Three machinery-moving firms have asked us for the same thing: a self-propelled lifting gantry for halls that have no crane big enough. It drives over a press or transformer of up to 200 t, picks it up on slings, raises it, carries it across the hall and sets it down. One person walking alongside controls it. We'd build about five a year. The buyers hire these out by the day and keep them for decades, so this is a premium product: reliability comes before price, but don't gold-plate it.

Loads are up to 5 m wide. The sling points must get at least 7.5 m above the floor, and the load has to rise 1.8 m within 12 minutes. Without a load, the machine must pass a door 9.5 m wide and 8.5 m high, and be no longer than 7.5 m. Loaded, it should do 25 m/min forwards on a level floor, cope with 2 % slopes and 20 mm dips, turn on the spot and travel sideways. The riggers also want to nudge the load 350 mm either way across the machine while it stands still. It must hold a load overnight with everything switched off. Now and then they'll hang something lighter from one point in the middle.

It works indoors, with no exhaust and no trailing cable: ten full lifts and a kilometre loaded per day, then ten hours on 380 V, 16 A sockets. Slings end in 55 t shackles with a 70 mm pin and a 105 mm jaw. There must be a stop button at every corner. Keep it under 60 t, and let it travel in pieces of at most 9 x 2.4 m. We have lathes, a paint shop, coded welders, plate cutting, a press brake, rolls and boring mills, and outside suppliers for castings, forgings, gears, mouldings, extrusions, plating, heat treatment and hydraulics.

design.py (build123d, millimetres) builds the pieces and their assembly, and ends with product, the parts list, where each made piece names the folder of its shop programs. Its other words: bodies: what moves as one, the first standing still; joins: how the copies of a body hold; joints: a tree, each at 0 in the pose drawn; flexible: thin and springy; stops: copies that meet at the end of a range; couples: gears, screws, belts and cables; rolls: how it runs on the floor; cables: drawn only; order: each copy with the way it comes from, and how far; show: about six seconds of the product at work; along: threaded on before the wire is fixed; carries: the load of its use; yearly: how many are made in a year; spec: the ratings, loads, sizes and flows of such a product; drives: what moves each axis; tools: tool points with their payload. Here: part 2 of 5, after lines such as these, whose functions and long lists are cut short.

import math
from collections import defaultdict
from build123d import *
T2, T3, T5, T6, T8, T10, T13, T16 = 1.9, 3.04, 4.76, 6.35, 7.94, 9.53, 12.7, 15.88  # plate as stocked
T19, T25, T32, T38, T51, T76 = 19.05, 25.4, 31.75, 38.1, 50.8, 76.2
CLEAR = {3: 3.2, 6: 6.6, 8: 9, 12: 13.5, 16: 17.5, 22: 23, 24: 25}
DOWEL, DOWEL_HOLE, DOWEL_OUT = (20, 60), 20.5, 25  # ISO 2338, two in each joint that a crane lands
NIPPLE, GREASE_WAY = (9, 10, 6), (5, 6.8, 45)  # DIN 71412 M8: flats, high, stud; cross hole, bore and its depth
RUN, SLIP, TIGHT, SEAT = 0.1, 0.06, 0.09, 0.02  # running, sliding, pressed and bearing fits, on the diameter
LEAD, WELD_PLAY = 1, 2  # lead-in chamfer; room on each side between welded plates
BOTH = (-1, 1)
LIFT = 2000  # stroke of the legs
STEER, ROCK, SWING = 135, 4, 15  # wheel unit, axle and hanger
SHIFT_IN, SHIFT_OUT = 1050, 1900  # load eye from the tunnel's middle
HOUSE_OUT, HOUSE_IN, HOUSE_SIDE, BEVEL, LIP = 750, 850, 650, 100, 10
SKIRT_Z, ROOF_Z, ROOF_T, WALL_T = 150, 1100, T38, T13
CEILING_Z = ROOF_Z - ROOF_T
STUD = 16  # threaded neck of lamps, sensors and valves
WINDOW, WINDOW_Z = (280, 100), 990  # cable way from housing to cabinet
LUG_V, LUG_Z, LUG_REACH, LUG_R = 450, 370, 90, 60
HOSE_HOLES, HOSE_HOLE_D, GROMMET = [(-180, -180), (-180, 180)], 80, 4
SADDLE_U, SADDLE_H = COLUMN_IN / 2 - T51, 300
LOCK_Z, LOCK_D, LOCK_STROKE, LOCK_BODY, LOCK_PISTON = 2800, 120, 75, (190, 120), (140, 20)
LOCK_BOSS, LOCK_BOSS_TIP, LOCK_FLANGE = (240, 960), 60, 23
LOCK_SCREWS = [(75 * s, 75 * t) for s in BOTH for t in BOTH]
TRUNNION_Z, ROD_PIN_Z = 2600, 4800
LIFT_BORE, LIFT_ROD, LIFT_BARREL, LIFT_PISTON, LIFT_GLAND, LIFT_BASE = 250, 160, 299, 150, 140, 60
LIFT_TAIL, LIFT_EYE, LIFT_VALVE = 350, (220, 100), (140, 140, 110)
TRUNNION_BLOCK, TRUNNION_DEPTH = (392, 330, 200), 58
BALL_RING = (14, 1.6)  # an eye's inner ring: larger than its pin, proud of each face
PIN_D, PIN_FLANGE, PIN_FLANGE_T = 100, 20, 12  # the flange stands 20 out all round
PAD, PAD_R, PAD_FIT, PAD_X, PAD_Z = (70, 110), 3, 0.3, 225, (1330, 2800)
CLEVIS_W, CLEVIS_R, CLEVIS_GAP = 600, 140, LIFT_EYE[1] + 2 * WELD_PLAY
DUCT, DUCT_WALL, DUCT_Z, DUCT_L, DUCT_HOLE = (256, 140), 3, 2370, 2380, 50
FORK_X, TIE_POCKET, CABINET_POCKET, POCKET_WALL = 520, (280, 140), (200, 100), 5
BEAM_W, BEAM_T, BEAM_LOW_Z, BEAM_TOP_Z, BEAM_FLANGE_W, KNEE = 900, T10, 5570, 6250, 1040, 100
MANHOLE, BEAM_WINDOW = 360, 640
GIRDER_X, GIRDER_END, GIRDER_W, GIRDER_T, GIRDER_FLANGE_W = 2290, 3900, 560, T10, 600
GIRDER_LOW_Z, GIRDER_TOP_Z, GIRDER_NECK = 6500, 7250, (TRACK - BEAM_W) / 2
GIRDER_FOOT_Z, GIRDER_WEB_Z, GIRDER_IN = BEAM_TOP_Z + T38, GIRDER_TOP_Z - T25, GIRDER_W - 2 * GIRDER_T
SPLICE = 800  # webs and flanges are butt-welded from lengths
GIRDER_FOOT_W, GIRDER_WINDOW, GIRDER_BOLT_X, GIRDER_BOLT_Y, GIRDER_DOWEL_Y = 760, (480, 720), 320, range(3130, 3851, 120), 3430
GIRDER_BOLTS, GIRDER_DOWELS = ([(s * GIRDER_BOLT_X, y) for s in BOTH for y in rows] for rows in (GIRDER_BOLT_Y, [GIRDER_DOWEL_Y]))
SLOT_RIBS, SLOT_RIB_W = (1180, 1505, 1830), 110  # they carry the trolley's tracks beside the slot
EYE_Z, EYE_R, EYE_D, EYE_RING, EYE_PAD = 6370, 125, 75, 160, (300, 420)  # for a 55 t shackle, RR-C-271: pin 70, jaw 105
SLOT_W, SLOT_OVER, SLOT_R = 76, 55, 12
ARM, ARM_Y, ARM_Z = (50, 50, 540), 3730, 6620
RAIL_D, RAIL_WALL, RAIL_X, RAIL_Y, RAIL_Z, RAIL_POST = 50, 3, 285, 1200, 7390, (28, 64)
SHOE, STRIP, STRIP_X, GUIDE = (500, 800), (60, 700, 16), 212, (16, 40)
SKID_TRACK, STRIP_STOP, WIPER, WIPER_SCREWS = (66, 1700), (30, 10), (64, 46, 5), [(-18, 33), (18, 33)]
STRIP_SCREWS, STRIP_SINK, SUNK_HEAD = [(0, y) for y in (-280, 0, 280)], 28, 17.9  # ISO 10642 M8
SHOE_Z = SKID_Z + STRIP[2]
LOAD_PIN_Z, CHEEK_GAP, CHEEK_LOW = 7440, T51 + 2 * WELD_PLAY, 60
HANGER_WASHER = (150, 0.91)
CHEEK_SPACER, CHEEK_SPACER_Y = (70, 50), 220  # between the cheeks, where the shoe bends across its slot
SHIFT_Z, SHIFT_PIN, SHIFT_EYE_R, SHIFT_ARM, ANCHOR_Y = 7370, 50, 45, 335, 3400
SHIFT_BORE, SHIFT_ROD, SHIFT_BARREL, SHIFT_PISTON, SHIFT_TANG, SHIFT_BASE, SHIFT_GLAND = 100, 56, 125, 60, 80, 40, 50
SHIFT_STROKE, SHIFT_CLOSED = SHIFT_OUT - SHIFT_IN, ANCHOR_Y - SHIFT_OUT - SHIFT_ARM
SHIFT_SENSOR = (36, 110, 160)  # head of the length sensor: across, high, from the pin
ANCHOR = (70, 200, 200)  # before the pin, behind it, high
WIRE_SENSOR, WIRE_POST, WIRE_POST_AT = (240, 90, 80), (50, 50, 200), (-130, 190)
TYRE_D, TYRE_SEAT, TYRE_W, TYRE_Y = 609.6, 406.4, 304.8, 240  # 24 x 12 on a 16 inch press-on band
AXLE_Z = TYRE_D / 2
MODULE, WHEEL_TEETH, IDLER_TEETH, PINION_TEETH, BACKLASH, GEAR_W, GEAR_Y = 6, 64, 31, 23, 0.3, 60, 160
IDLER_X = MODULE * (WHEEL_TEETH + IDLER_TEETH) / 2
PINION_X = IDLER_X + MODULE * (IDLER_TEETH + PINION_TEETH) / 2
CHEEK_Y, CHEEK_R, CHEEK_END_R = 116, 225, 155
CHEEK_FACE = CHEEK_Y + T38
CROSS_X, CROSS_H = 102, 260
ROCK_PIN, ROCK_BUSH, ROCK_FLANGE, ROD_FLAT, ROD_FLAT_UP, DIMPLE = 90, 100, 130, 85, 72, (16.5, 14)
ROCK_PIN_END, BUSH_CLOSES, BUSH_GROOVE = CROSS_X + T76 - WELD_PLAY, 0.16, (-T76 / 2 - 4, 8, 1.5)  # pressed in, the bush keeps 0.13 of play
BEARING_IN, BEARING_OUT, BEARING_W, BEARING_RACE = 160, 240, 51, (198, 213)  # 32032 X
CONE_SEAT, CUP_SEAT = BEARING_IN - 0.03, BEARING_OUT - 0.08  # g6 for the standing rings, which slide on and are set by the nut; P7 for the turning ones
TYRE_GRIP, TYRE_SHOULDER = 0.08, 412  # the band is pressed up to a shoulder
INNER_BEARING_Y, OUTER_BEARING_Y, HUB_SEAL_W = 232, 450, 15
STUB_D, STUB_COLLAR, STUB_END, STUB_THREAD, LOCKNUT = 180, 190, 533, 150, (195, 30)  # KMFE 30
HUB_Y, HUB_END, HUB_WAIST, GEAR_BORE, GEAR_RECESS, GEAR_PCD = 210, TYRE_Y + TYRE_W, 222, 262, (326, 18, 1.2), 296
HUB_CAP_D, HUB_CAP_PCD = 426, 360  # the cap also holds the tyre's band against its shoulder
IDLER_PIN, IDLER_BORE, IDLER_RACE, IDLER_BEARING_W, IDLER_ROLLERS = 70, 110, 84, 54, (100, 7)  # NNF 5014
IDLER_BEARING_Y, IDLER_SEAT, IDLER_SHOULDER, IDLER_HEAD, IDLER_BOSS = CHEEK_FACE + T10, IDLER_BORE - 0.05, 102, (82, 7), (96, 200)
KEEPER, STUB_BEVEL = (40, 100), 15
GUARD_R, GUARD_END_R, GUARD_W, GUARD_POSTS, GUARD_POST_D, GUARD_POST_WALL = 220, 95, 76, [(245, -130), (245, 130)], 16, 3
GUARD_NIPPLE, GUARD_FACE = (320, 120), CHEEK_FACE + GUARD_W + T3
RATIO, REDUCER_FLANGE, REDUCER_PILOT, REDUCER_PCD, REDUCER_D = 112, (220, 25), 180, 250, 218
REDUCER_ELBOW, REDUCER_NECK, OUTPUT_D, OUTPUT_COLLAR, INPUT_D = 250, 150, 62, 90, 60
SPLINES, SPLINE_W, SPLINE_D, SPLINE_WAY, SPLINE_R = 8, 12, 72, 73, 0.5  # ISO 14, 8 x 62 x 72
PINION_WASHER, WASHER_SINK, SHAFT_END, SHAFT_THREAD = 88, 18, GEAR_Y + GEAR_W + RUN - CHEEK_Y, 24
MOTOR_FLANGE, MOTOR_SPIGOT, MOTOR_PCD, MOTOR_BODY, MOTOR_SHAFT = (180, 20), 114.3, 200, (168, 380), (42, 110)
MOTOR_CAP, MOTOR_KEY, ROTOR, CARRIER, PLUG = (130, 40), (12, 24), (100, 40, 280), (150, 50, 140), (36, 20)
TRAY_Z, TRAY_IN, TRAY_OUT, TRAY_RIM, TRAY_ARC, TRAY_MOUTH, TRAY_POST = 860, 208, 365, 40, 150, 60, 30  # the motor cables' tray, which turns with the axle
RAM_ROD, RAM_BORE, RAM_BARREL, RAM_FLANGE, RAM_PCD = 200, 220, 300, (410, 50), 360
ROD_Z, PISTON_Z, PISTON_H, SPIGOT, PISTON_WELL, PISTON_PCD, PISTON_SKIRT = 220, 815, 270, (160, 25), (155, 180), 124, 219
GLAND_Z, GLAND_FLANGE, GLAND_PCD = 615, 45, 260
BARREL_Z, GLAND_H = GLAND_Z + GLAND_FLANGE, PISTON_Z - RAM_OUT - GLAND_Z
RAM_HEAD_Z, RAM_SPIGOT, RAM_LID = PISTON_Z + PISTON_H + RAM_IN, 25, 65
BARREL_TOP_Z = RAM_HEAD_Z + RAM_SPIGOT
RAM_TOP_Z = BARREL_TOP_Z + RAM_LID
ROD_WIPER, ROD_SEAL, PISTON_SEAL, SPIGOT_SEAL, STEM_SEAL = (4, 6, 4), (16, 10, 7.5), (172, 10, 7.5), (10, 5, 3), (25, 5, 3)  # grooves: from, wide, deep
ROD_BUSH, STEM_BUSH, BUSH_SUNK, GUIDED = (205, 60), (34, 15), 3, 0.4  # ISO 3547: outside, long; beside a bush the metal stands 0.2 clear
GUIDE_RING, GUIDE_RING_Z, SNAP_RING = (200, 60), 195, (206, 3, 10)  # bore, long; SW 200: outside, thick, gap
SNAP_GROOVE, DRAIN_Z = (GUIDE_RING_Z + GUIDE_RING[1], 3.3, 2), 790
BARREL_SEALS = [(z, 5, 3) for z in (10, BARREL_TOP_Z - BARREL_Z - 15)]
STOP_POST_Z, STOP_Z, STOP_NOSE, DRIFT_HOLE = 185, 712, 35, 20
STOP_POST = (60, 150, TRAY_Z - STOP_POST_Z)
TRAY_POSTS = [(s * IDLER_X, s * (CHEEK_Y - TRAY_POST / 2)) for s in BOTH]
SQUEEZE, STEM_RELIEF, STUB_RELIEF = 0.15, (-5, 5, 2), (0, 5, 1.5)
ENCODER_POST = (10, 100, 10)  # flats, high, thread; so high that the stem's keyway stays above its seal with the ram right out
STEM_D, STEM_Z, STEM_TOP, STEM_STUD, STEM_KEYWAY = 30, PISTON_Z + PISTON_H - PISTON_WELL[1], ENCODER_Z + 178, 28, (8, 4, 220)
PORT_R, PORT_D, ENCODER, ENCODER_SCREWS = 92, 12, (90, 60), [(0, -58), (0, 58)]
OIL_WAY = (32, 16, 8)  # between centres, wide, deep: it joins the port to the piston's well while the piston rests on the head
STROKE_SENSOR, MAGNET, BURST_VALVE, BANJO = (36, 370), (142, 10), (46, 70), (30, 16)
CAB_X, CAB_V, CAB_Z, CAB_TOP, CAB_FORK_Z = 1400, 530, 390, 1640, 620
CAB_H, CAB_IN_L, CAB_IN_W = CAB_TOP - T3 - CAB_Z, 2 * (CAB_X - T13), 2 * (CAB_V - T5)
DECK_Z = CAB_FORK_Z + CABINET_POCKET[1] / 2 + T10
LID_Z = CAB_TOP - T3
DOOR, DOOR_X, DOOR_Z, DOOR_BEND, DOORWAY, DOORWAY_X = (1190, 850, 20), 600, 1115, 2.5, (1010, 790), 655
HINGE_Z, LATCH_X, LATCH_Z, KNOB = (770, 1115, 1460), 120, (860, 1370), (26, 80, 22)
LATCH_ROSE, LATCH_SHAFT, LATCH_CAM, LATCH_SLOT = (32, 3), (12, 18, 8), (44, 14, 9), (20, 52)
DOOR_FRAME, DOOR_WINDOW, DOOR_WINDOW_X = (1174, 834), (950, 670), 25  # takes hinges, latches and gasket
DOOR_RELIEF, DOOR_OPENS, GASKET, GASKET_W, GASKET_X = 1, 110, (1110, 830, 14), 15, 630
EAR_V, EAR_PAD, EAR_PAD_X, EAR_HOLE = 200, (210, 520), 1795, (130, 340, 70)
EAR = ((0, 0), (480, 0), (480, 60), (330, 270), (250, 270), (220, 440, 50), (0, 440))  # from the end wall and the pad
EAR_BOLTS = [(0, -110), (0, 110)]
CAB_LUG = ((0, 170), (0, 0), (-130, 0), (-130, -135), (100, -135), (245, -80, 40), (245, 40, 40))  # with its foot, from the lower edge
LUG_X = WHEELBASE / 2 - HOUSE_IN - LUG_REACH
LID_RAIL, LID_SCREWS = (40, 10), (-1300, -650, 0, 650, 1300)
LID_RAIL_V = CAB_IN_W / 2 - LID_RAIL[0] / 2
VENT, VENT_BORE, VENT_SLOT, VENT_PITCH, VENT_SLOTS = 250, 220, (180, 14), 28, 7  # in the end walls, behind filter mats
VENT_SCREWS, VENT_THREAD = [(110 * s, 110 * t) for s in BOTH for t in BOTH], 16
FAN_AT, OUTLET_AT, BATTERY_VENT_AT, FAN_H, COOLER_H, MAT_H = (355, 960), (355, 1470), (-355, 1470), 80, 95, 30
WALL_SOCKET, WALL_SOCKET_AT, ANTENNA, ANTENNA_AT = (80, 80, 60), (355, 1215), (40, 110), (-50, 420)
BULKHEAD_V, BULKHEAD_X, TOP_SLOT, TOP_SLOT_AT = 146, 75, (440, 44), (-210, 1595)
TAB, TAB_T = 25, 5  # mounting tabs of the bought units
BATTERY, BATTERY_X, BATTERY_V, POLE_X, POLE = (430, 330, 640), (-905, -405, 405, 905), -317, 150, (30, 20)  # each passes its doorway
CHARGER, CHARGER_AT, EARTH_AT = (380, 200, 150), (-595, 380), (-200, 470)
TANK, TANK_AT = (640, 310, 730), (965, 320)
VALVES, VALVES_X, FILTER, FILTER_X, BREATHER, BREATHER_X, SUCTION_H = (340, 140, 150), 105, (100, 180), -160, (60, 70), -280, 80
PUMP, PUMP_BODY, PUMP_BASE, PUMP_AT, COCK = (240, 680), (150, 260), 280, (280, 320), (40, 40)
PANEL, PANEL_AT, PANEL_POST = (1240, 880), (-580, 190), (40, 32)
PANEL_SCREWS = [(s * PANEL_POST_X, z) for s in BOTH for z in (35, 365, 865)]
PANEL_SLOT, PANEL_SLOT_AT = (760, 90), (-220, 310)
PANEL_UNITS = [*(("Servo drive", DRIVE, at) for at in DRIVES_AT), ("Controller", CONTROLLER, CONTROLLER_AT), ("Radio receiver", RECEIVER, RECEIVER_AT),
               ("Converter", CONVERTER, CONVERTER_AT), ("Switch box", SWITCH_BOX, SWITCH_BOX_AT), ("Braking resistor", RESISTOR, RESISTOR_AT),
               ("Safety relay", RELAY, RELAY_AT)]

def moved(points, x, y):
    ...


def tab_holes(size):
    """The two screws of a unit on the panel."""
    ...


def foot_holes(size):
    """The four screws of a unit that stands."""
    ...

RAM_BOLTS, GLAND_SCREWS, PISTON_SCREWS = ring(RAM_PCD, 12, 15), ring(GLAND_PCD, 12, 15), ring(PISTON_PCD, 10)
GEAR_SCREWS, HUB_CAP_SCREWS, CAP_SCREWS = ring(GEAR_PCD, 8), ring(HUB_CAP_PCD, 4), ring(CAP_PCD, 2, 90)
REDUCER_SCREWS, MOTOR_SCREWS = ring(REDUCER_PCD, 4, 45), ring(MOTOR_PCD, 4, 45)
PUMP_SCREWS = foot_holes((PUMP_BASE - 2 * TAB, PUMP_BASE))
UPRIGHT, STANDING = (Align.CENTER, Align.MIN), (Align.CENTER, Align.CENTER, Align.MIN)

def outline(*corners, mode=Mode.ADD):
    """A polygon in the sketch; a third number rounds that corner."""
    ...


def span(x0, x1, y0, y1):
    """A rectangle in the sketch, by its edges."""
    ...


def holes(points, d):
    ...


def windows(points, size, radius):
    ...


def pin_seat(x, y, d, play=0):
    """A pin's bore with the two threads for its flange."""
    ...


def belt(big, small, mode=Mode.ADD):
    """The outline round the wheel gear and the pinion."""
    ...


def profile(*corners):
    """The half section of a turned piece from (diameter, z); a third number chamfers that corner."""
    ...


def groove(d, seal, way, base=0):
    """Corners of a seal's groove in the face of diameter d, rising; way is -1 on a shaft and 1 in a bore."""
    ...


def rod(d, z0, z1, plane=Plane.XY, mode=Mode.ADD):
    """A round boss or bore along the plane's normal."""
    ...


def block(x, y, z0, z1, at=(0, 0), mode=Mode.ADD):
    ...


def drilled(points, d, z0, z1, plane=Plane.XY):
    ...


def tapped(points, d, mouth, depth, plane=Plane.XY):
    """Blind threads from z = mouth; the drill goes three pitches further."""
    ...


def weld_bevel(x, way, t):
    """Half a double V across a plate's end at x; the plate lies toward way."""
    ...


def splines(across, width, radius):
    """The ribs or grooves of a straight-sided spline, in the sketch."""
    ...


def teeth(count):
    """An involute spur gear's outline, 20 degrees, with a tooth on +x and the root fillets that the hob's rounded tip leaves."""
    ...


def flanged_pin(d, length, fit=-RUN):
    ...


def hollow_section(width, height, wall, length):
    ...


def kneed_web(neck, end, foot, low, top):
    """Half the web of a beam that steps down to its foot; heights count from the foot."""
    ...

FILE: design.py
# ======== Girders

def hanger_slot():
    windows([((SHIFT_IN + SHIFT_OUT) / 2, 0)], (SHIFT_STROKE + 2 * (EYE_R + SLOT_OVER), SLOT_W), SLOT_R)


def make_girder_web():
    with BuildPart() as part:
        with BuildSketch():
            kneed_web(GIRDER_NECK, GIRDER_END, GIRDER_FOOT_Z, GIRDER_LOW_Z, GIRDER_WEB_Z)
        extrude(amount=GIRDER_T / 2, both=True)
        weld_bevel(0, 1, GIRDER_T)
    return part.part


def make_girder_top_middle():
    with BuildPart() as part:
        with BuildSketch():
            Rectangle(2 * SPLICE, GIRDER_FLANGE_W)
        extrude(amount=T25 / 2, both=True)
        for s in BOTH:
            weld_bevel(s * SPLICE, -s, T25)
    return part.part


def make_girder_top_plain():
    with BuildPart() as part:
        with BuildSketch():
            span(SPLICE, GIRDER_END + LIP, -GIRDER_FLANGE_W / 2, GIRDER_FLANGE_W / 2)
        extrude(amount=T25 / 2, both=True)
        weld_bevel(SPLICE, 1, T25)
    return part.part


def make_girder_top_slotted():
    with BuildPart() as part:
        with BuildSketch():
            span(SPLICE, GIRDER_END + LIP, -GIRDER_FLANGE_W / 2, GIRDER_FLANGE_W / 2)
            hanger_slot()
        extrude(amount=T25 / 2, both=True)
        weld_bevel(SPLICE, 1, T25)
    return part.part


def make_girder_bottom_middle():
    with BuildPart() as part:
        with BuildSketch():
            Rectangle(2 * SPLICE, GIRDER_IN)
            holes([(0, 0)], 22)
        extrude(amount=T25 / 2, both=True)
        for s in BOTH:
            weld_bevel(s * SPLICE, -s, T25)
    return part.part


def make_girder_bottom_plain():
    with BuildPart() as part:
        with BuildSketch():
            span(SPLICE, GIRDER_NECK, -GIRDER_IN / 2, GIRDER_IN / 2)  # it runs on over the knee to the neck plate
        extrude(amount=T25 / 2, both=True)
        weld_bevel(SPLICE, 1, T25)
    return part.part


def make_girder_bottom_slotted():
    with BuildPart() as part:
        with BuildSketch():
            span(SPLICE, GIRDER_NECK, -GIRDER_IN / 2, GIRDER_IN / 2)  # it runs on over the knee to the neck plate
            hanger_slot()
        extrude(amount=T25 / 2, both=True)
        weld_bevel(SPLICE, 1, T25)
    return part.part


def make_girder_end():
    with BuildPart() as part:
        with BuildSketch():
            Rectangle(GIRDER_IN, GIRDER_WEB_Z - GIRDER_FOOT_Z, align=UPRIGHT)
        extrude(amount=GIRDER_T / 2, both=True)
    return part.part


def make_girder_knee():
    with BuildPart() as part:
        with BuildSketch():
            span(-GIRDER_IN / 2, GIRDER_IN / 2, GIRDER_T, KNEE * math.sqrt(2) - GIRDER_T)
        extrude(amount=GIRDER_T / 2, both=True)
    return part.part


def make_girder_diaphragm():
    with BuildPart() as part:
        with BuildSketch():
            Rectangle(GIRDER_IN, GIRDER_WEB_Z - GIRDER_LOW_Z - T25)
            holes([(0, 0)], MANHOLE)
        extrude(amount=T10 / 2, both=True)
    return part.part


def make_slot_rib():
    with BuildPart() as part:
        with BuildSketch():
            Rectangle(SLOT_RIB_W, GIRDER_WEB_Z - GIRDER_LOW_Z - T25)
        extrude(amount=T10 / 2, both=True)
    return part.part


def make_girder_foot():
    with BuildPart() as part:
        with BuildSketch():
            span(-GIRDER_FOOT_W / 2, GIRDER_FOOT_W / 2, GIRDER_NECK - 2 * LIP, GIRDER_END + 2 * LIP)
            holes(GIRDER_BOLTS, CLEAR[24])
            holes(GIRDER_DOWELS, DOWEL_HOLE)
            windows([(0, (GIRDER_NECK + GIRDER_END) / 2)], GIRDER_WINDOW, 60)
        extrude(amount=T38 / 2, both=True)
    return part.part


def make_eye_pad():
    with BuildPart() as part:
        with BuildSketch():
            RectangleRounded(*EYE_PAD, 30)
        extrude(amount=T38 / 2, both=True)
    return part.part


def make_fixed_eye():
    with BuildPart() as part:
        with BuildSketch():
            Circle(EYE_R)
            Rectangle(2 * EYE_R, EYE_R, align=UPRIGHT, mode=Mode.SUBTRACT)
            Rectangle(2 * EYE_R, GIRDER_LOW_Z - T38 - EYE_Z, align=UPRIGHT)
            holes([(0, 0)], EYE_D)
        extrude(amount=T51 / 2, both=True)
    return part.part


def make_eye_ring():
    # One on each face fills the shackle's jaw.
    with BuildPart() as part:
        with BuildSketch():
            Circle(EYE_RING / 2)
            holes([(0, 0)], EYE_D)
        extrude(amount=T19 / 2, both=True)
    return part.part


def make_skid_track():
    with BuildPart() as part:
        with BuildSketch():
            Rectangle(*SKID_TRACK)
        extrude(amount=T2 / 2, both=True)
    return part.part


def make_anchor_lug():
    with BuildPart() as part:
        with BuildSketch():
            outline((-ANCHOR[0], 0), (ANCHOR[1], 0), (SHIFT_EYE_R, ANCHOR[2], 30), (-ANCHOR[0], ANCHOR[2], 30))
            pin_seat(0, SHIFT_Z - GIRDER_TOP_Z, SHIFT_PIN, RUN)
        extrude(amount=T38 / 2, both=True)
    return part.part


def make_guide_bar():
    with BuildPart() as part:
        Box(*GUIDE, SHIFT_STROKE + SHOE[1])
    return part.part


def make_hose_arm():
    with BuildPart() as part:
        Box(*ARM)
    return part.part


def make_cable_rail():
    with BuildPart() as part:
        rod(RAIL_D, -RAIL_Y, RAIL_Y)
        rod(RAIL_D - 2 * RAIL_WALL, -RAIL_Y, RAIL_Y, mode=Mode.SUBTRACT)
    return part.part


def make_rail_post():
    with BuildPart() as part:
        with BuildSketch():
            Circle(RAIL_POST[1] / 2)
            span(-RAIL_POST[0] / 2, RAIL_POST[0] / 2, GIRDER_TOP_Z - RAIL_Z, 0)
            holes([(0, 0)], RAIL_D / 2)
        extrude(amount=T19 / 2, both=True)
    return part.part


# ======== Trolley

def make_trolley_shoe():
    swing = math.radians(SWING)
    with BuildPart() as part:
        with BuildSketch():
            RectangleRounded(*SHOE, 5)
            windows([(0, 0)], (SLOT_W, 2 * (EYE_R / math.cos(swing) + (LOAD_PIN_Z - SHOE_Z) * math.tan(swing))), SLOT_R)
            holes([p for s in BOTH for p in moved(STRIP_SCREWS, s * STRIP_X, 0)], 8)
        extrude(amount=T51 / 2, both=True)
        for t in BOTH:
            tapped([p for s in BOTH for p in moved(WIPER_SCREWS, s * STRIP_X, -STRIP[2] - T51 / 2)], 6, t * SHOE[1] / 2, -t * 12, Plane.XZ)
    return part.part


def make_trolley_cheek():
    with BuildPart() as part:
        with BuildSketch():
            pin, eye = LOAD_PIN_Z - SHOE_Z - T51, SHIFT_Z - SHOE_Z - T51
            Rectangle(SHOE[1] - 2 * LIP, CHEEK_LOW, align=UPRIGHT)
            Rectangle(2 * EYE_R, pin, align=UPRIGHT)
            with Locations((0, pin)):
                Circle(EYE_R)
            with Locations((-SHIFT_ARM, CHEEK_LOW), (SHIFT_ARM, CHEEK_LOW)):
                Circle(SHOE[1] / 2 - LIP - SHIFT_ARM)
            Rectangle(SHOE[1], 3 * EYE_R, align=UPRIGHT, mode=Mode.INTERSECT)
            pin_seat(0, pin, PIN_D)
            pin_seat(SHIFT_ARM, eye, SHIFT_PIN, RUN)
        extrude(amount=T38 / 2, both=True)
    return part.part


def make_cheek_spacer():
    with BuildPart() as part:
        Box(*CHEEK_SPACER, CHEEK_GAP)
    return part.part


def make_slide_strip():
    with BuildPart() as part:
        Box(*STRIP)
        with Locations((0, 0, STRIP[2] / 2)), Locations(*STRIP_SCREWS):
            CounterSinkHole(CLEAR[8] / 2, STRIP_SINK / 2, counter_sink_angle=90)
    return part.part


def make_strip_stop():
    with BuildPart() as part:
        Box(*STRIP_STOP, STRIP[0])
    return part.part


def make_hanger():
    long = LOAD_PIN_Z - EYE_Z
    with BuildPart() as part:
        with BuildSketch():
            SlotCenterToCenter(long, 2 * EYE_R)
            holes([(-long / 2, 0)], PIN_D)
            holes([(long / 2, 0)], EYE_D)
        extrude(amount=T51 / 2, both=True)
    return part.part


def make_hanger_washer():
    with BuildPart() as part:
        with BuildSketch():
            Circle(HANGER_WASHER[0] / 2)
            holes([(0, 0)], PIN_D + PAD_FIT)
        extrude(amount=HANGER_WASHER[1] / 2, both=True)
    return part.part


def make_sensor_post():
    with BuildPart() as part:
        Box(*WIRE_POST, align=STANDING)
        tapped([(0, 0)], 16, WIRE_POST[2], -26)
    return part.part


# ======== Suspension ram

def make_ram_head():
    top, bore, seat = RAM_TOP_Z - RAM_HEAD_Z, STEM_D + GUIDED, STEM_BUSH[1] + BUSH_SUNK
    with BuildPart() as part:
        revolve(profile((STEM_BUSH[0], 0, LEAD), (RAM_BORE - SLIP, 0, 2 * LEAD), (RAM_BORE - SLIP, RAM_SPIGOT), (RAM_BARREL, RAM_SPIGOT, LEAD), (RAM_BARREL, top, 3 * LEAD),
                        (bore, top), *groove(bore, STEM_SEAL, 1)[::-1], (bore, seat), (STEM_BUSH[0], seat)), Axis.Z)
        drilled(GLAND_SCREWS, CLEAR[16], RAM_SPIGOT, top)
        tapped([(-PORT_R, 0)], 22, top, -20)  # oil port M22 x 1.5, ISO 9974
        drilled([(-PORT_R, 0)], PORT_D, 0, top)
        with BuildSketch(), Locations((OIL_WAY[0] / 2 - PORT_R, 0)):
            SlotCenterToCenter(*OIL_WAY[:2])
        extrude(amount=OIL_WAY[2], mode=Mode.SUBTRACT)
        tapped([(PORT_R, 0)], 16, top, -26)
        tapped(ENCODER_SCREWS, 6, top, -12)
    return part.part


def make_ram_barrel():
    # One piece with its flange: no seam holds oil. The bore is finished once the steering stop is welded on.
    top, seat, (flange, thick) = BARREL_TOP_Z - BARREL_Z, CEILING_Z - BARREL_Z, RAM_FLANGE
    grooves = [corner for seal in BARREL_SEALS for corner in groove(RAM_BORE, seal, 1)]
    with BuildPart() as part:
        revolve(profile((RAM_BORE, 0, 2 * LEAD), (RAM_BARREL, 0, LEAD), (RAM_BARREL, seat - thick, 5 * LEAD), (flange, seat - thick, LEAD), (flange, seat, LEAD),
                        (RAM_BARREL, seat), (RAM_BARREL, top, LEAD), (RAM_BORE, top, 2 * LEAD), *grooves[::-1]), Axis.Z)
        drilled(RAM_BOLTS, 24, seat - thick, seat)
        tapped(GLAND_SCREWS, 16, 0, 30)
        tapped(GLAND_SCREWS, 16, top, -30)
        drilled([(0, DRAIN_Z - BARREL_Z)], 22, -RAM_BARREL / 2, 0, Plane.YZ)  # tank port M22 x 1.5, DIN 3852 Z
    return part.part


def make_ram_rod():
    shoulder, pin = PISTON_Z - ROD_Z, AXLE_Z - ROD_Z
    top, spigot = shoulder + SPIGOT[1], SPIGOT[0] - SLIP
    with BuildPart() as part:
        revolve(profile((0, 0), (RAM_ROD - RUN, 0, 3), (RAM_ROD - RUN, shoulder, LEAD), (spigot, shoulder), *groove(spigot, SPIGOT_SEAL, -1, shoulder),
                        (spigot, top, LEAD), (0, top)), Axis.Z)
        for s in BOTH:
            block(RAM_ROD, RAM_ROD, 0, pin + ROD_FLAT_UP, (s * (ROD_FLAT + RAM_ROD / 2), 0), Mode.SUBTRACT)
        drilled([(0, pin)], ROCK_PIN, -ROD_FLAT, ROD_FLAT, Plane.YZ)
        drilled([(0, 0)], 16, 0, pin)
        tapped(PISTON_SCREWS, 16, top, -30)
    return part.part


def make_ram_piston():
    # It bears on the rod's shoulder. Its length keeps its guide ring 258 from the gland's bush with the ram right out,
    # and its deep well leaves the encoder's stem 230 of free length, to bend into line with the head.
    d, seat, floor, recess, crown = RAM_BORE - GUIDED, GUIDE_RING[0] + TIGHT, PISTON_H - PISTON_WELL[1], SPIGOT[1] + 2 * RUN, PISTON_SEAL[0] - LIP
    with BuildPart() as part:
        revolve(profile((0, recess), (SPIGOT[0], recess), (SPIGOT[0], 0, LEAD), (PISTON_SKIRT, 0, LEAD), (PISTON_SKIRT, crown - LEAD), (d, crown),
                        *groove(d, PISTON_SEAL, -1), (d, GUIDE_RING_Z), (seat, GUIDE_RING_Z), *groove(seat, SNAP_GROOVE, -1), (seat, PISTON_H, LEAD),
                        (PISTON_WELL[0], PISTON_H), (PISTON_WELL[0], floor), (0, floor)), Axis.Z)
        drilled(PISTON_SCREWS, CLEAR[16], 0, floor)
        tapped([(0, 0)], 20, floor, -STEM_STUD - 6)
    return part.part


def make_guide_ring():
    # Pressed on, it grows to 0.1 under the bore.
    (bore, long), d = GUIDE_RING, RAM_BORE - RUN - TIGHT
    with BuildPart() as part:
        revolve(profile((bore, 0, LEAD), (d, 0, LEAD), (d, long, LEAD), (bore, long, LEAD / 2)), Axis.Z)
    return part.part


def make_ram_gland():
    bore, seat = RAM_ROD + GUIDED, GLAND_H - ROD_BUSH[1] - BUSH_SUNK
    grooves = [corner for seal in (ROD_WIPER, ROD_SEAL) for corner in groove(bore, seal, 1)]
    with BuildPart() as part:
        revolve(profile((bore, 0, LEAD), (RAM_BARREL, 0, LEAD), (RAM_BARREL, GLAND_FLANGE), (RAM_BORE - SLIP, GLAND_FLANGE),
                        (RAM_BORE - SLIP, GLAND_H, 1.5 * LEAD), (ROD_BUSH[0], GLAND_H, LEAD / 2), (ROD_BUSH[0], seat), (bore, seat), *grooves[::-1]), Axis.Z)
        drilled(GLAND_SCREWS, CLEAR[16], 0, GLAND_FLANGE)
    return part.part


def make_encoder_stem():
    top, (width, depth, length) = STEM_TOP - STEM_Z, STEM_KEYWAY
    with BuildPart() as part:
        revolve(profile((0, -STEM_STUD), (20, -STEM_STUD, 2 * LEAD), *groove(20, STEM_RELIEF, -1)[:3], (STEM_D, 0), (STEM_D, top, LEAD), (0, top)), Axis.Z)
        with BuildSketch(Plane.YZ.offset(STEM_D / 2)):
            with Locations((0, top - width - length / 2)):
                SlotOverall(length, width, rotation=90)  # the encoder's key slides here
        extrude(amount=-depth, mode=Mode.SUBTRACT)
        tapped([(0, 0)], 8, top, -16)
    return part.part


def make_steering_stop():
    # It sits on the barrel, and meets the axle's post at both ends of the turn.
    with BuildPart() as part:
        with BuildSketch():
            inner, outer, flank = CROSS_X + T76 - 2 * WELD_PLAY, CROSS_X + T76 + STOP_POST[0], STOP_POST[1] / 2
            half = [Vector(p).rotate(Axis.Z, STEER) for p in ((RAM_BORE / 2, 0), (inner, 0), (inner, flank), (outer, flank), (outer, flank + STOP_NOSE))]
            outline(*[(p.X, p.Y) for p in half], *[(p.X, -p.Y) for p in half[::-1]])
            holes([(0, 0)], RAM_BARREL)
        extrude(amount=T51 / 2, both=True)
    return part.part


def make_stop_post():
    with BuildPart() as part:
        Box(*STOP_POST, align=STANDING)
        drilled([(0, AXLE_Z - STOP_POST_Z)], DRIFT_HOLE, -STOP_POST[0], STOP_POST[0], Plane.YZ)  # to grease the rocking pin, or drive it out
    return part.part


def make_rocking_pin():
    half, (cross, bore, deep) = ROCK_PIN_END, GREASE_WAY
    with BuildPart() as part:
        revolve(profile((0, -half), (ROCK_PIN - SLIP, -half, 2 * LEAD), (ROCK_PIN - SLIP, half, 2 * LEAD), (0, half)), Axis.Z)
        drilled([(0, 0)], DIMPLE[0], ROCK_PIN / 2 - DIMPLE[1], ROCK_PIN / 2, Plane.YZ)
        for s in BOTH:  # a grease way to each bush
            drilled([(0, 0)], 8, s * half, s * (half - LIP))
            drilled([(0, 0)], bore, s * half, s * (half - deep))
            drilled([(0, s * (CROSS_X + T76 / 2))], cross, 0, ROCK_PIN, Plane.XZ)
    return part.part


def make_rocking_bush():
    flange, bore = CROSS_X - ROD_FLAT - 0.3, ROCK_PIN + BUSH_CLOSES
    with BuildPart() as part:
        revolve(profile((bore, -T76, LEAD), (ROCK_BUSH + TIGHT, -T76, LEAD), (ROCK_BUSH + TIGHT, 0), (ROCK_FLANGE, 0), (ROCK_FLANGE, flange, LEAD),
                        (bore, flange, LEAD), *groove(bore, BUSH_GROOVE, 1)[::-1]), Axis.Z)
    return part.part


def make_tray_floor():
    with BuildPart() as part:
        Cylinder(TRAY_OUT, T6)
        Cylinder(TRAY_IN, T6, mode=Mode.SUBTRACT)
        with Locations((0, 0, T6 / 2)), Locations(*TRAY_POSTS):
            CounterSinkHole(CLEAR[8] / 2, WASHER_SINK / 2, counter_sink_angle=90)
    return part.part


def tray_band(inner, angle):
    with BuildPart() as part:
        with BuildSketch(Plane.XZ):
            span(inner, inner + T3, 0, TRAY_RIM)
        revolve(axis=Axis.Z, revolution_arc=angle)
    return part.part


def make_tray_drum():
    return tray_band(TRAY_IN, 360)


def make_tray_rim():
    return tray_band(TRAY_OUT - T3, TRAY_ARC)


def make_tray_post():
    high = TRAY_Z - AXLE_Z - IDLER_BOSS[1] / 2
    with BuildPart() as part:
        Box(TRAY_POST, TRAY_POST, high, align=STANDING)
        tapped([(0, 0)], 8, high, -24)
    return part.part


# ======== Axle, gears and hubs

def make_axle_cheek():
    with BuildPart() as part:
        with BuildSketch():
            belt(CHEEK_R, CHEEK_END_R)
            holes([(0, 0)], STUB_D)
            holes([(IDLER_X, 0)], IDLER_PIN)
            holes([(PINION_X, 0)], REDUCER_PILOT)
            holes(moved(REDUCER_SCREWS, PINION_X, 0), CLEAR[16])
            holes([*GUARD_POSTS, GUARD_NIPPLE], 8)
        extrude(amount=T38 / 2, both=True)
    return part.part


def make_idler_boss():
    # It doubles the cheek round the idler's pin; the two are bored as one.
    with BuildPart() as part:
        with BuildSketch():
            RectangleRounded(*IDLER_BOSS, 20)
            holes([(0, 0)], IDLER_PIN)
        extrude(amount=T38 / 2, both=True)
    return part.part


def make_axle_cross_plate():
    with BuildPart() as part:
        with BuildSketch():
            Rectangle(2 * CHEEK_Y, CROSS_H)
            holes([(0, 0)], ROCK_BUSH)
        extrude(amount=T76 / 2, both=True)
    return part.part


def make_stub_axle():
    # z counts from the ram's axis, as on the hub. It is welded in its bevel, and by a 25 fillet round the collar.
    neck = OUTER_BEARING_Y + BEARING_W - 2
    with BuildPart() as part:
        revolve(profile((0, CHEEK_Y), (STUB_D - SLIP, CHEEK_Y, STUB_BEVEL), (STUB_D - SLIP, CHEEK_FACE), (STUB_COLLAR, CHEEK_FACE),
                        (STUB_COLLAR, INNER_BEARING_Y, 2 * LEAD), (CONE_SEAT, INNER_BEARING_Y), (CONE_SEAT, neck, LEAD),
                        *groove(STUB_THREAD, STUB_RELIEF, -1, neck)[1:], (STUB_THREAD, STUB_END, 2 * LEAD), (0, STUB_END)), Axis.Z)
    return part.part


def make_wheel_hub():
    face, waist, seat = GEAR_Y + GEAR_W, INNER_BEARING_Y + BEARING_W, TYRE_SEAT + TYRE_GRIP
    with BuildPart() as part:
        revolve(profile((CUP_SEAT, HUB_Y, LEAD), (GEAR_BORE - SLIP, HUB_Y, LEAD), (GEAR_BORE - SLIP, face), (TYRE_SHOULDER, face, LEAD),
                        (TYRE_SHOULDER, TYRE_Y), (seat, TYRE_Y), (seat, HUB_END, 3),
                        (CUP_SEAT, HUB_END, LEAD), (CUP_SEAT, OUTER_BEARING_Y), (HUB_WAIST, OUTER_BEARING_Y), (HUB_WAIST, waist), (CUP_SEAT, waist)), Axis.Z)
        tapped(GEAR_SCREWS, 16, face, 34)
        tapped(HUB_CAP_SCREWS, 8, HUB_END, -18)
    return part.part


def make_hub_cap():
    with BuildPart() as part:
        with BuildSketch():
            Circle(HUB_CAP_D / 2)
            holes(HUB_CAP_SCREWS, CLEAR[8])
        extrude(amount=T6 / 2, both=True)
    return part.part


def make_wheel_gear():
    with BuildPart() as part:
        extrude(teeth(WHEEL_TEETH), GEAR_W, dir=(0, 0, 1))
        rod(GEAR_BORE, 0, GEAR_W, mode=Mode.SUBTRACT)
        rod(GEAR_RECESS[0], 0, GEAR_RECESS[1], mode=Mode.SUBTRACT)
        fillet(edges().filter_by(GeomType.CIRCLE).filter_by_position(Axis.Z, GEAR_RECESS[1] - LEAD, GEAR_RECESS[1] + LEAD).sort_by(SortBy.RADIUS)[-1], GEAR_RECESS[2])
        drilled(GEAR_SCREWS, CLEAR[16], 0, GEAR_W)
    return part.part


def make_idler_gear():
    with BuildPart() as part:
        extrude(teeth(IDLER_TEETH), GEAR_W, dir=(0, 0, 1))
        rod(IDLER_SHOULDER, 0, GEAR_W, mode=Mode.SUBTRACT)
        rod(IDLER_SEAT, IDLER_BEARING_Y - GEAR_Y, GEAR_W, mode=Mode.SUBTRACT)
    return part.part


def make_pinion_washer():
    with BuildPart() as part:
        Cylinder(PINION_WASHER / 2, T6)
        with Locations((0, 0, T6 / 2)):
            CounterSinkHole(CLEAR[8] / 2, WASHER_SINK / 2, counter_sink_angle=90)
    return part.part


def make_pinion():
    with BuildPart() as part:
        extrude(teeth(PINION_TEETH), GEAR_W, dir=(0, 0, 1))
        rod(OUTPUT_D, 0, GEAR_W, mode=Mode.SUBTRACT)
        with BuildSketch():
            splines(SPLINE_WAY, SPLINE_W, SPLINE_R)
        extrude(amount=GEAR_W, mode=Mode.SUBTRACT)
    return part.part


def make_idler_spacer():
    with BuildPart() as part:
        revolve(profile((IDLER_PIN + 2 * RUN, 0, LEAD), (IDLER_HEAD[0], 0), (IDLER_HEAD[0], T10), (IDLER_PIN + 2 * RUN, T10, LEAD)), Axis.Z)
    return part.part


def make_idler_pin():
    # Its screw draws the head onto the bearing's inner ring.
    d, neck, tail = IDLER_PIN + SEAT, T10 + IDLER_BEARING_W, 2 * RUN - 2 * T38
    with BuildPart() as part:
        revolve(profile((0, tail), (d, tail, 2 * LEAD), (d, neck), (IDLER_HEAD[0], neck), (IDLER_HEAD[0], neck + IDLER_HEAD[1], LEAD), (0, neck + IDLER_HEAD[1])), Axis.Z)
        tapped([(0, 0)], 12, tail, 24)
    return part.part


def make_idler_keeper():
    with BuildPart() as part:
        with BuildSketch():
            RectangleRounded(*KEEPER, 5)
            holes([(0, 0)], CLEAR[12])
        extrude(amount=T6 / 2, both=True)
    return part.part


def make_guard_band():
    with BuildPart() as part:
        with BuildSketch():
            belt(GUARD_R, GUARD_END_R)
            belt(GUARD_R - T3, GUARD_END_R - T3, Mode.SUBTRACT)
        extrude(amount=GUARD_W)
    return part.part


def make_guard_plate():
    with BuildPart() as part:
        with BuildSketch():
            belt(GUARD_R, GUARD_END_R)
            holes([(0, 0)], TYRE_SHOULDER + 3)
            holes(GUARD_POSTS, CLEAR[8])
        extrude(amount=T3 / 2, both=True)
    return part.part


def make_guard_post():
    with BuildPart() as part:
        rod(GUARD_POST_D, 0, GUARD_W)
        rod(GUARD_POST_D - 2 * GUARD_POST_WALL, 0, GUARD_W, mode=Mode.SUBTRACT)
    return part.part


# ======== Cabinet

def make_cabinet_side():
    with BuildPart() as part:
        with BuildSketch():
            Rectangle(CAB_IN_L, CAB_H, align=UPRIGHT)
            windows([(s * DOORWAY_X, DOOR_Z - CAB_Z) for s in BOTH], DOORWAY, 20)
            windows([(s * FORK_X, CAB_FORK_Z - CAB_Z) for s in BOTH], CABINET_POCKET, 2 * POCKET_WALL)
            windows([(s * LATCH_X, z - CAB_Z) for s in BOTH for z in LATCH_Z], LATCH_SLOT, 2)
        extrude(amount=T5 / 2, both=True)
    return part.part


def make_cabinet_end():
    with BuildPart() as part:
        with BuildSketch():
            Rectangle(2 * CAB_V, CAB_H, align=UPRIGHT)
            windows([(0, WINDOW_Z - CAB_Z)], WINDOW, 20)
            for at in moved([FAN_AT, OUTLET_AT, BATTERY_VENT_AT], 0, -CAB_Z):
                with Locations(at), GridLocations(0, VENT_PITCH, 1, VENT_SLOTS):
                    SlotOverall(*VENT_SLOT, mode=Mode.SUBTRACT)
                holes(moved(VENT_SCREWS, *at), CLEAR[8])
            (at,) = moved([WALL_SOCKET_AT], 0, -CAB_Z)
            holes([at], CLEAR[22])
            holes(moved(tab_holes(WALL_SOCKET), *at), 6)
        extrude(amount=T13 / 2, both=True)
    return part.part


def make_cabinet_floor():
    with BuildPart() as part:
        with BuildSketch():
            Rectangle(CAB_IN_L, CAB_IN_W)
            holes([(0, 0)], CLEAR[16])  # drain
        extrude(amount=T5 / 2, both=True)
    return part.part

def make_cabinet_deck():
    with BuildPart() as part:
        with BuildSketch():
            span(-CAB_IN_L / 2, CAB_IN_L / 2, T3 / 2 - BULKHEAD_V, CAB_IN_W / 2)
            holes(moved(foot_holes(TANK), *TANK_AT) + moved(PUMP_SCREWS, *PUMP_AT) + moved(foot_holes(CHARGER), *CHARGER_AT) + [EARTH_AT], 8)
            holes([(0, 0)], CLEAR[16])  # drain of the hydraulic bay, over the floor's
        extrude(amount=T10 / 2, both=True)
    return part.part


def make_battery_shelf():
    with BuildPart() as part:
        with BuildSketch():
            span(-CAB_IN_L / 2, CAB_IN_L / 2, -CAB_IN_W / 2, -T3 / 2 - BULKHEAD_V)
            holes([p for x in BATTERY_X for p in moved(foot_holes(BATTERY), x, BATTERY_V)], 8)
        extrude(amount=T10 / 2, both=True)
    return part.part


def make_battery_bulkhead():
    with BuildPart() as part:
        with BuildSketch():
            span(-CAB_IN_L / 2, CAB_IN_L / 2, DECK_Z - T10, LID_Z)
            windows([TOP_SLOT_AT], TOP_SLOT, 20)
        extrude(amount=T3 / 2, both=True)
    return part.part


def make_drive_bulkhead():
    with BuildPart() as part:
        with BuildSketch():
            span(-CAB_IN_L / 2, BULKHEAD_X + LIP, DECK_Z, LID_Z)
            windows([TOP_SLOT_AT], TOP_SLOT, 20)
            windows(moved([PANEL_SLOT_AT], PANEL_AT[0], DECK_Z), PANEL_SLOT, 20)
        extrude(amount=T3 / 2, both=True)
    return part.part


def make_cross_bulkhead():
    back, wall, rail_v, rail_z = BULKHEAD_V + T3 / 2, CAB_IN_W / 2, CAB_IN_W / 2 - LID_RAIL[0], LID_Z - LID_RAIL[1]
    with BuildPart() as part:
        with BuildSketch():
            outline((back, DECK_Z), (wall, DECK_Z), (wall, rail_z), (rail_v, rail_z), (rail_v, LID_Z), (back, LID_Z))
        extrude(amount=T3 / 2, both=True)
    return part.part


def make_cabinet_lid():
    with BuildPart() as part:
        with BuildSketch():
            RectangleRounded(2 * CAB_X + LIP, 2 * CAB_V + LIP, 5)
            holes([(x, s * LID_RAIL_V) for x in LID_SCREWS for s in BOTH], CLEAR[8])
            holes([ANTENNA_AT], CLEAR[16])
        extrude(amount=T3 / 2, both=True)
    return part.part


def make_lid_rail():
    with BuildPart() as part:
        Box(*LID_RAIL, CAB_IN_L)
        drilled([(0, z) for z in LID_SCREWS], 8, -LID_RAIL[1], LID_RAIL[1], Plane.XZ)
    return part.part


def make_cabinet_pocket():
    return hollow_section(*CABINET_POCKET, POCKET_WALL, 2 * CAB_V)


def make_cabinet_ear():
    with BuildPart() as part:
        with BuildSketch():
            outline(*EAR)
            holes([EAR_HOLE[:2]], EAR_HOLE[2])
        extrude(amount=T19 / 2, both=True)
    return part.part


def make_ear_pad():
    with BuildPart() as part:
        with BuildSketch():
            RectangleRounded(*EAR_PAD, 10)
            holes(EAR_BOLTS, CLEAR[24])
        extrude(amount=T19 / 2, both=True)
    return part.part


def make_cabinet_lug():
    with BuildPart() as part:
        with BuildSketch():
            outline(*CAB_LUG)
            holes([(LUG_X - CAB_X, LUG_Z - CAB_Z)], CLEAR[24])
        extrude(amount=T25 / 2, both=True)
    return part.part


def make_door():
    # A pan with four folded edges, its face on z = 0.
    (width, height, depth), outer = DOOR, DOOR_BEND + T2
    with BuildPart() as part:
        block(width - 2 * outer, height - 2 * outer, 0, T2)
        for plane, across, along in ((Plane.XZ, width, height), (Plane.YZ, height, width)):
            with BuildSketch(plane):
                RectangleRounded(across, 2 * depth, outer, align=UPRIGHT)
                windows([(0, depth)], (across - 2 * T2, 2 * (depth - T2)), DOOR_BEND)
                Rectangle(across, depth, align=UPRIGHT, mode=Mode.INTERSECT)
            extrude(amount=along / 2 - outer - DOOR_RELIEF, both=True)
        drilled([(LATCH_X - DOOR_X, z - DOOR_Z) for z in LATCH_Z], CLEAR[22], 0, T2)
    return part.part


def make_door_frame():
    with BuildPart() as part:
        with BuildSketch():
            RectangleRounded(*DOOR_FRAME, 5)
            windows([(DOOR_WINDOW_X, 0)], DOOR_WINDOW, 40)
            holes([(LATCH_X - DOOR_X, z - DOOR_Z) for z in LATCH_Z], 22)
        extrude(amount=T6 / 2, both=True)
    return part.part


def make_drive_panel():
    with BuildPart() as part:
        with BuildSketch():
            Rectangle(*PANEL, align=UPRIGHT)
            holes(PANEL_SCREWS, CLEAR[8])
            holes([p for _, size, at in PANEL_UNITS for p in moved(tab_holes(size), *at)], 6)
            windows([PANEL_SLOT_AT], PANEL_SLOT, 20)
        extrude(amount=T6 / 2, both=True)
    return part.part


def make_panel_post():
    with BuildPart() as part:
        Box(*PANEL_POST, PANEL[1], align=STANDING)
        tapped([(0, z) for x, z in PANEL_SCREWS if x > 0], 8, -PANEL_POST[1] / 2, 16, Plane.XZ)
    return part.part


def make_tank_bottom():
    with BuildPart() as part:
        with BuildSketch():
            Rectangle(TANK[0] + 2 * TAB, TANK[1])
            holes(foot_holes(TANK), CLEAR[8])
        extrude(amount=T5 / 2, both=True)
    return part.part


def make_tank_side():
    with BuildPart() as part:
        with BuildSketch():
            Rectangle(TANK[0], TANK[2], align=UPRIGHT)
        extrude(amount=T5 / 2, both=True)
    return part.part


def make_tank_end():
    with BuildPart() as part:
        with BuildSketch():
            Rectangle(TANK[1] - 2 * T5, TANK[2], align=UPRIGHT)
            holes([(0, SUCTION_H)], 22)
        extrude(amount=T5 / 2, both=True)
    return part.part


def make_tank_top():
    with BuildPart() as part:
        with BuildSketch():
            Rectangle(*TANK[:2])
            holes(moved(foot_holes(VALVES), VALVES_X, 0), 8)
            holes([(FILTER_X, 0), (BREATHER_X, 0)], 22)
        extrude(amount=T10 / 2, both=True)
    return part.part


# ======== Bought units, by their outer sizes

def make_tyre():
    with BuildPart() as part:
        revolve(profile((TYRE_SEAT, 0), (TYRE_D, 0, 12), (TYRE_D, TYRE_W, 12), (TYRE_SEAT, TYRE_W)), Axis.Z)
    return part.part


def make_bearing_cone():
    with BuildPart() as part:
        revolve(profile((BEARING_IN, 0, 2), (BEARING_RACE[0], 0), (BEARING_RACE[1], BEARING_W), (BEARING_IN, BEARING_W, 2)), Axis.Z)
    return part.part


def make_bearing_cup():
    with BuildPart() as part:
        revolve(profile((BEARING_RACE[0] + SLIP, 0), (BEARING_OUT, 0, 2), (BEARING_OUT, BEARING_W, 2), (BEARING_RACE[1] + SLIP, BEARING_W)), Axis.Z)
    return part.part


def make_idler_inner_ring():
    # It is drawn as one with its rollers.
    over, rib = IDLER_ROLLERS
    with BuildPart() as part:
        revolve(profile((IDLER_PIN, 0, LEAD), (IDLER_RACE, 0), (IDLER_RACE, rib), (over, rib), (over, IDLER_BEARING_W - rib), (IDLER_RACE, IDLER_BEARING_W - rib),
                        (IDLER_RACE, IDLER_BEARING_W), (IDLER_PIN, IDLER_BEARING_W, LEAD)), Axis.Z)
    return part.part


def make_idler_outer_ring():
    over, rib = IDLER_ROLLERS
    with BuildPart() as part:
        revolve(profile((IDLER_RACE + LEAD, 0), (IDLER_BORE, 0, LEAD), (IDLER_BORE, IDLER_BEARING_W, LEAD), (IDLER_RACE + LEAD, IDLER_BEARING_W)), Axis.Z)
        rod(over + SLIP, rib - RUN, IDLER_BEARING_W - rib + RUN, mode=Mode.SUBTRACT)
    return part.part


def plain_ring(inner, outer, width):
    with BuildPart() as part:
        rod(outer, 0, width)
        rod(inner, 0, width, mode=Mode.SUBTRACT)
    return part.part


def groove_seal(d, seal, way):
    """A seal in its groove, drawn into the face that squeezes it."""
    _, width, depth = seal
    back, waist, lip = (d + 2 * way * depth * share for share in (1, 0.5, -SQUEEZE))
    with BuildPart() as part:
        revolve(profile((back, 0), (waist, 0), (lip, 0.3 * width), (lip, 0.7 * width), (waist, width), (back, width)), Axis.Z)
    return part.part


def grommet(hole, wall):
    inner, outer, half = hole - 2 * GROMMET, hole + 2 * GROMMET, wall / 2
    with BuildPart() as part:
        revolve(profile((inner, -half), (hole, -half), (hole, half), (outer, half), (outer, half + GROMMET, LEAD), (inner, half + GROMMET, LEAD)), Axis.Z)
    return part.part


def make_roof_grommet():
    return grommet(HOSE_HOLE_D, ROOF_T)


def make_duct_grommet():
    return grommet(DUCT_HOLE, T3)


def edge_trim(size, wall):
    with BuildPart() as part:
        for grown, start, high in ((0, -wall / 2, wall), (GROMMET, wall / 2, GROMMET)):
            with BuildSketch(Plane.XY.offset(start)):
                RectangleRounded(size[0] + 2 * grown, size[1] + 2 * grown, 20 + grown)
                windows([(0, 0)], [side - 2 * GROMMET for side in size], 20 - GROMMET)
            extrude(amount=high)
    return part.part


def make_window_grommet():
    return edge_trim(WINDOW, WALL_T)


def make_panel_grommet():
    return edge_trim(PANEL_SLOT, T6)


def make_bulkhead_grommet():
    return edge_trim(TOP_SLOT, T3)


def make_hub_seal():
    return plain_ring(STUB_COLLAR, BEARING_OUT, HUB_SEAL_W)


def make_guard_seal():
    # Drawn stretched onto the hub, from its free bore of 360, with its lip pressing on the guard.
    return plain_ring(TYRE_SHOULDER - LEAD, HUB_CAP_D, TYRE_Y - GUARD_FACE + LEAD)


def make_rod_bush():
    return plain_ring(RAM_ROD, *ROD_BUSH)


def make_stem_bush():
    return plain_ring(STEM_D + SLIP, *STEM_BUSH)


def make_snap_ring():
    outer, thick, gap = SNAP_RING
    with BuildPart() as part:
        with BuildSketch():
            Circle(outer / 2)
            holes([(0, 0)], GUIDE_RING[0] - 2 * SNAP_GROOVE[2])
            Rectangle(gap, outer, align=UPRIGHT, mode=Mode.SUBTRACT)
        extrude(amount=thick)
    return part.part


def make_piston_seal():
    return groove_seal(RAM_BORE, PISTON_SEAL, -1)


def make_spigot_seal():
    return groove_seal(SPIGOT[0], SPIGOT_SEAL, -1)


def make_rod_wiper():
    return groove_seal(RAM_ROD, ROD_WIPER, 1)


def make_rod_seal():
    return groove_seal(RAM_ROD, ROD_SEAL, 1)


def make_barrel_seal():
    return groove_seal(RAM_BORE, BARREL_SEALS[0], 1)


def make_stem_seal():
    return groove_seal(STEM_D, STEM_SEAL, 1)


def make_locknut():
    with BuildPart() as part:
        with BuildSketch():
            Circle(LOCKNUT[0] / 2)
            holes([(0, 0)], STUB_THREAD)
            with PolarLocations(LOCKNUT[0] / 2, 4):
                Rectangle(12, 14, mode=Mode.SUBTRACT)
        extrude(amount=LOCKNUT[1])
    return part.part


def make_reducer_case():
    # Its output lies along z, its input along x.
    side, neck = MOTOR_FLANGE[0], Plane((0, 0, -REDUCER_ELBOW), (0, 1, 0), (1, 0, 0))
    with BuildPart() as part:
        rod(REDUCER_PILOT - SLIP, 0, 20)
        block(REDUCER_FLANGE[0], REDUCER_FLANGE[0], -REDUCER_FLANGE[1], 0)
        rod(REDUCER_D, side / 2 - REDUCER_ELBOW, 0)
        block(side / 2 + REDUCER_NECK, side, -REDUCER_ELBOW - side / 2, side / 2 - REDUCER_ELBOW, ((REDUCER_NECK - side / 2) / 2, 0))
        rod(OUTPUT_COLLAR + SLIP, -REDUCER_ELBOW, 20, mode=Mode.SUBTRACT)
        rod(CARRIER[0] + 1, -CARRIER[2] - RUN, -CARRIER[1] + RUN, mode=Mode.SUBTRACT)
        rod(INPUT_D + SLIP, -INPUT_D / 2 - RUN, REDUCER_NECK, neck, Mode.SUBTRACT)
        rod(MOTOR_SPIGOT, REDUCER_NECK - 4, REDUCER_NECK, neck, Mode.SUBTRACT)
        drilled(REDUCER_SCREWS, 16, -REDUCER_FLANGE[1], 0)
        drilled(MOTOR_SCREWS, 12, REDUCER_NECK - 30, REDUCER_NECK, neck)
    return part.part


def make_reducer_output():
    shoulder = GEAR_Y - CHEEK_Y - RUN
    with BuildPart() as part:
        rod(OUTPUT_COLLAR, INPUT_D / 2 + RUN - REDUCER_ELBOW, shoulder)
        rod(CARRIER[0], -CARRIER[2], -CARRIER[1])
        rod(OUTPUT_D - SLIP, shoulder, SHAFT_END)
        with BuildSketch(Plane.XY.offset(shoulder)):
            splines(SPLINE_D, SPLINE_W - SLIP, SPLINE_R)
        extrude(amount=GEAR_W - 4)
        tapped([(0, 0)], 8, SHAFT_END, -SHAFT_THREAD)
    return part.part


def make_reducer_input():
    with BuildPart() as part:
        rod(INPUT_D, -REDUCER_NECK - INPUT_D / 2, -3 - RUN)
        rod(MOTOR_SHAFT[0], -MOTOR_SHAFT[1] - 2, 0, mode=Mode.SUBTRACT)
        block(MOTOR_KEY[1], MOTOR_KEY[0], -MOTOR_SHAFT[1] - 2, 0, (MOTOR_KEY[1] / 2 + 0.3, 0), Mode.SUBTRACT)
    return part.part


def make_wheel_motor():
    (side, flange), (body, length) = MOTOR_FLANGE, MOTOR_BODY
    with BuildPart() as part:
        block(side, side, 0, flange)
        with BuildSketch():
            RegularPolygon(body / 2, 8, major_radius=False, rotation=22.5)
        extrude(amount=length)
        rod(MOTOR_CAP[0], length, length + MOTOR_CAP[1])  # encoder, behind the brake
        rod(PLUG[0], 0, body / 2 + PLUG[1], Plane((0, 0, length - PLUG[0]), z_dir=(1, 0, 0)))  # keyed hybrid socket
        rod(MOTOR_SPIGOT - SLIP, -3, 0)
        rod(MOTOR_SHAFT[0] + SLIP, -3, length - 20, mode=Mode.SUBTRACT)
        rod(ROTOR[0] + 1, ROTOR[1] - RUN, ROTOR[2] + RUN, mode=Mode.SUBTRACT)
        drilled(MOTOR_SCREWS, CLEAR[12], 0, flange)
    return part.part


def make_motor_rotor():
    with BuildPart() as part:
        rod(MOTOR_SHAFT[0], -MOTOR_SHAFT[1], MOTOR_BODY[1] - 30)
        rod(*ROTOR)
        block(MOTOR_KEY[1], MOTOR_KEY[0], 5 - MOTOR_SHAFT[1], -15, (MOTOR_KEY[1] / 2, 0))
    return part.part


def make_lift_barrel():
    floor = LIFT_BASE - LIFT_TAIL
    gland = floor + LIFT_PISTON + LIFT
    with BuildPart() as part:
        rod(LIFT_BARREL, -LIFT_TAIL, gland + LIFT_GLAND)
        Box(*TRUNNION_BLOCK)
        block(*LIFT_VALVE[:2], -LIFT_TAIL - LIFT_VALVE[2], -LIFT_TAIL)  # load-holding valve and sensor head
        rod(LIFT_BORE, floor, gland, mode=Mode.SUBTRACT)
        rod(LIFT_ROD, gland, gland + LIFT_GLAND, mode=Mode.SUBTRACT)
        for s in BOTH:
            drilled([(0, 0)], PIN_D, s * SADDLE_U, s * (SADDLE_U - TRUNNION_DEPTH), Plane.YZ)
    return part.part


def make_lift_rod():
    floor = TRUNNION_Z + LIFT_BASE - LIFT_TAIL - ROD_PIN_Z
    neck = -CLEVIS_R - LIP
    with BuildPart() as part:
        rod(LIFT_BORE - RUN, floor, floor + LIFT_PISTON)
        rod(LIFT_ROD - RUN, floor, neck)
        block(LIFT_EYE[1], LIFT_ROD + 2 * LIP, neck, 0)
        rod(LIFT_EYE[0], -LIFT_EYE[1] / 2, LIFT_EYE[1] / 2, Plane.YZ)
        rod(PIN_D + BALL_RING[0], -LIFT_EYE[1] / 2 - BALL_RING[1], LIFT_EYE[1] / 2 + BALL_RING[1], Plane.YZ)
        rod(PIN_D, -LIFT_EYE[1], LIFT_EYE[1], Plane.YZ, Mode.SUBTRACT)
    return part.part


def shift_eye(length):
    block(SHIFT_ROD + LIP, T51, 0, length)
    rod(2 * SHIFT_EYE_R, -T51 / 2, T51 / 2, Plane.XZ)
    rod(SHIFT_PIN + BALL_RING[0], -T51 / 2 - BALL_RING[1], T51 / 2 + BALL_RING[1], Plane.XZ)
    rod(SHIFT_PIN, -T51, T51, Plane.XZ, Mode.SUBTRACT)


def make_shift_barrel():
    floor = SHIFT_TANG + SHIFT_BASE
    gland = floor + SHIFT_PISTON + SHIFT_STROKE
    with BuildPart() as part:
        shift_eye(SHIFT_TANG)
        rod(SHIFT_BARREL, SHIFT_TANG, gland + SHIFT_GLAND)
        for z in (SHIFT_TANG, gland):
            rod(SHIFT_BARREL + LIP, z, z + SHIFT_GLAND)
        rod(SHIFT_SENSOR[0], 0, SHIFT_SENSOR[1], Plane((0, 0, SHIFT_SENSOR[2]), z_dir=(-1, 0, 0)))
        rod(SHIFT_BORE, floor, gland, mode=Mode.SUBTRACT)
        rod(SHIFT_ROD, gland, gland + SHIFT_GLAND, mode=Mode.SUBTRACT)
    return part.part


def make_shift_rod():
    length = SHIFT_CLOSED - SHIFT_TANG - SHIFT_BASE
    with BuildPart() as part:
        shift_eye(CHEEK_LOW)
        rod(SHIFT_ROD - RUN, CHEEK_LOW, length)
        rod(SHIFT_BORE - RUN, length - SHIFT_PISTON, length)
    return part.part


def make_lock_cylinder():
    side, length = LOCK_BODY
    with BuildPart() as part:
        block(side, side, 0, LOCK_FLANGE)
        rod(LOCK_PISTON[0] + 2 * LIP, 0, length)
        rod(STUD, 0, side / 2, Plane((0, 0, DUCT[1] / 2), z_dir=(0, 1, 0)))  # socket of its two end switches
        rod(LOCK_D, 0, length - LIP, mode=Mode.SUBTRACT)
        rod(LOCK_PISTON[0], length - LIP - LOCK_PISTON[1] - LOCK_STROKE, length - LIP, mode=Mode.SUBTRACT)
        drilled(LOCK_SCREWS, CLEAR[12], 0, LOCK_FLANGE)
    return part.part


def make_lock_bolt():
    top = LOCK_BODY[1] - LIP
    with BuildPart() as part:
        rod(LOCK_D - RUN, -T76 - T13, top)
        chamfer(edges().sort_by(Axis.Z)[0], 3)
        rod(LOCK_PISTON[0] - RUN, top - LOCK_PISTON[1], top)
    return part.part


def make_load_pin():
    return flanged_pin(PIN_D, 2 * T38 + CHEEK_GAP + 4)


def make_steering_encoder():
    with BuildPart() as part:
        rod(ENCODER[0], 0, ENCODER[1])
        block(TAB, ENCODER[0] + 2 * TAB, 0, TAB_T)
        rod(STEM_D + 0.4, 0, ENCODER[1], mode=Mode.SUBTRACT)
        drilled(ENCODER_SCREWS, CLEAR[6], 0, TAB_T)
    return part.part


def make_encoder_post():
    flats, high, thread = ENCODER_POST
    with BuildPart() as part:
        with BuildSketch():
            RegularPolygon(flats / 2, 6, major_radius=False)
        extrude(amount=high)
        rod(6, -thread, 0)
        tapped([(0, 0)], 6, high, -thread)
    return part.part


def make_stroke_magnet():
    return plain_ring(CLEAR[8], *MAGNET)


def screw_in(size, thread=22):
    # A round unit with a threaded stud.
    with BuildPart() as part:
        rod(size[0], 0, size[1])
        chamfer(edges().sort_by(Axis.Z)[-1], min(size) / 8)
        rod(thread, -STUD, 0)
    return part.part


def make_stroke_sensor():
    return screw_in(STROKE_SENSOR, 16)


def make_antenna():
    return screw_in(ANTENNA, 16)
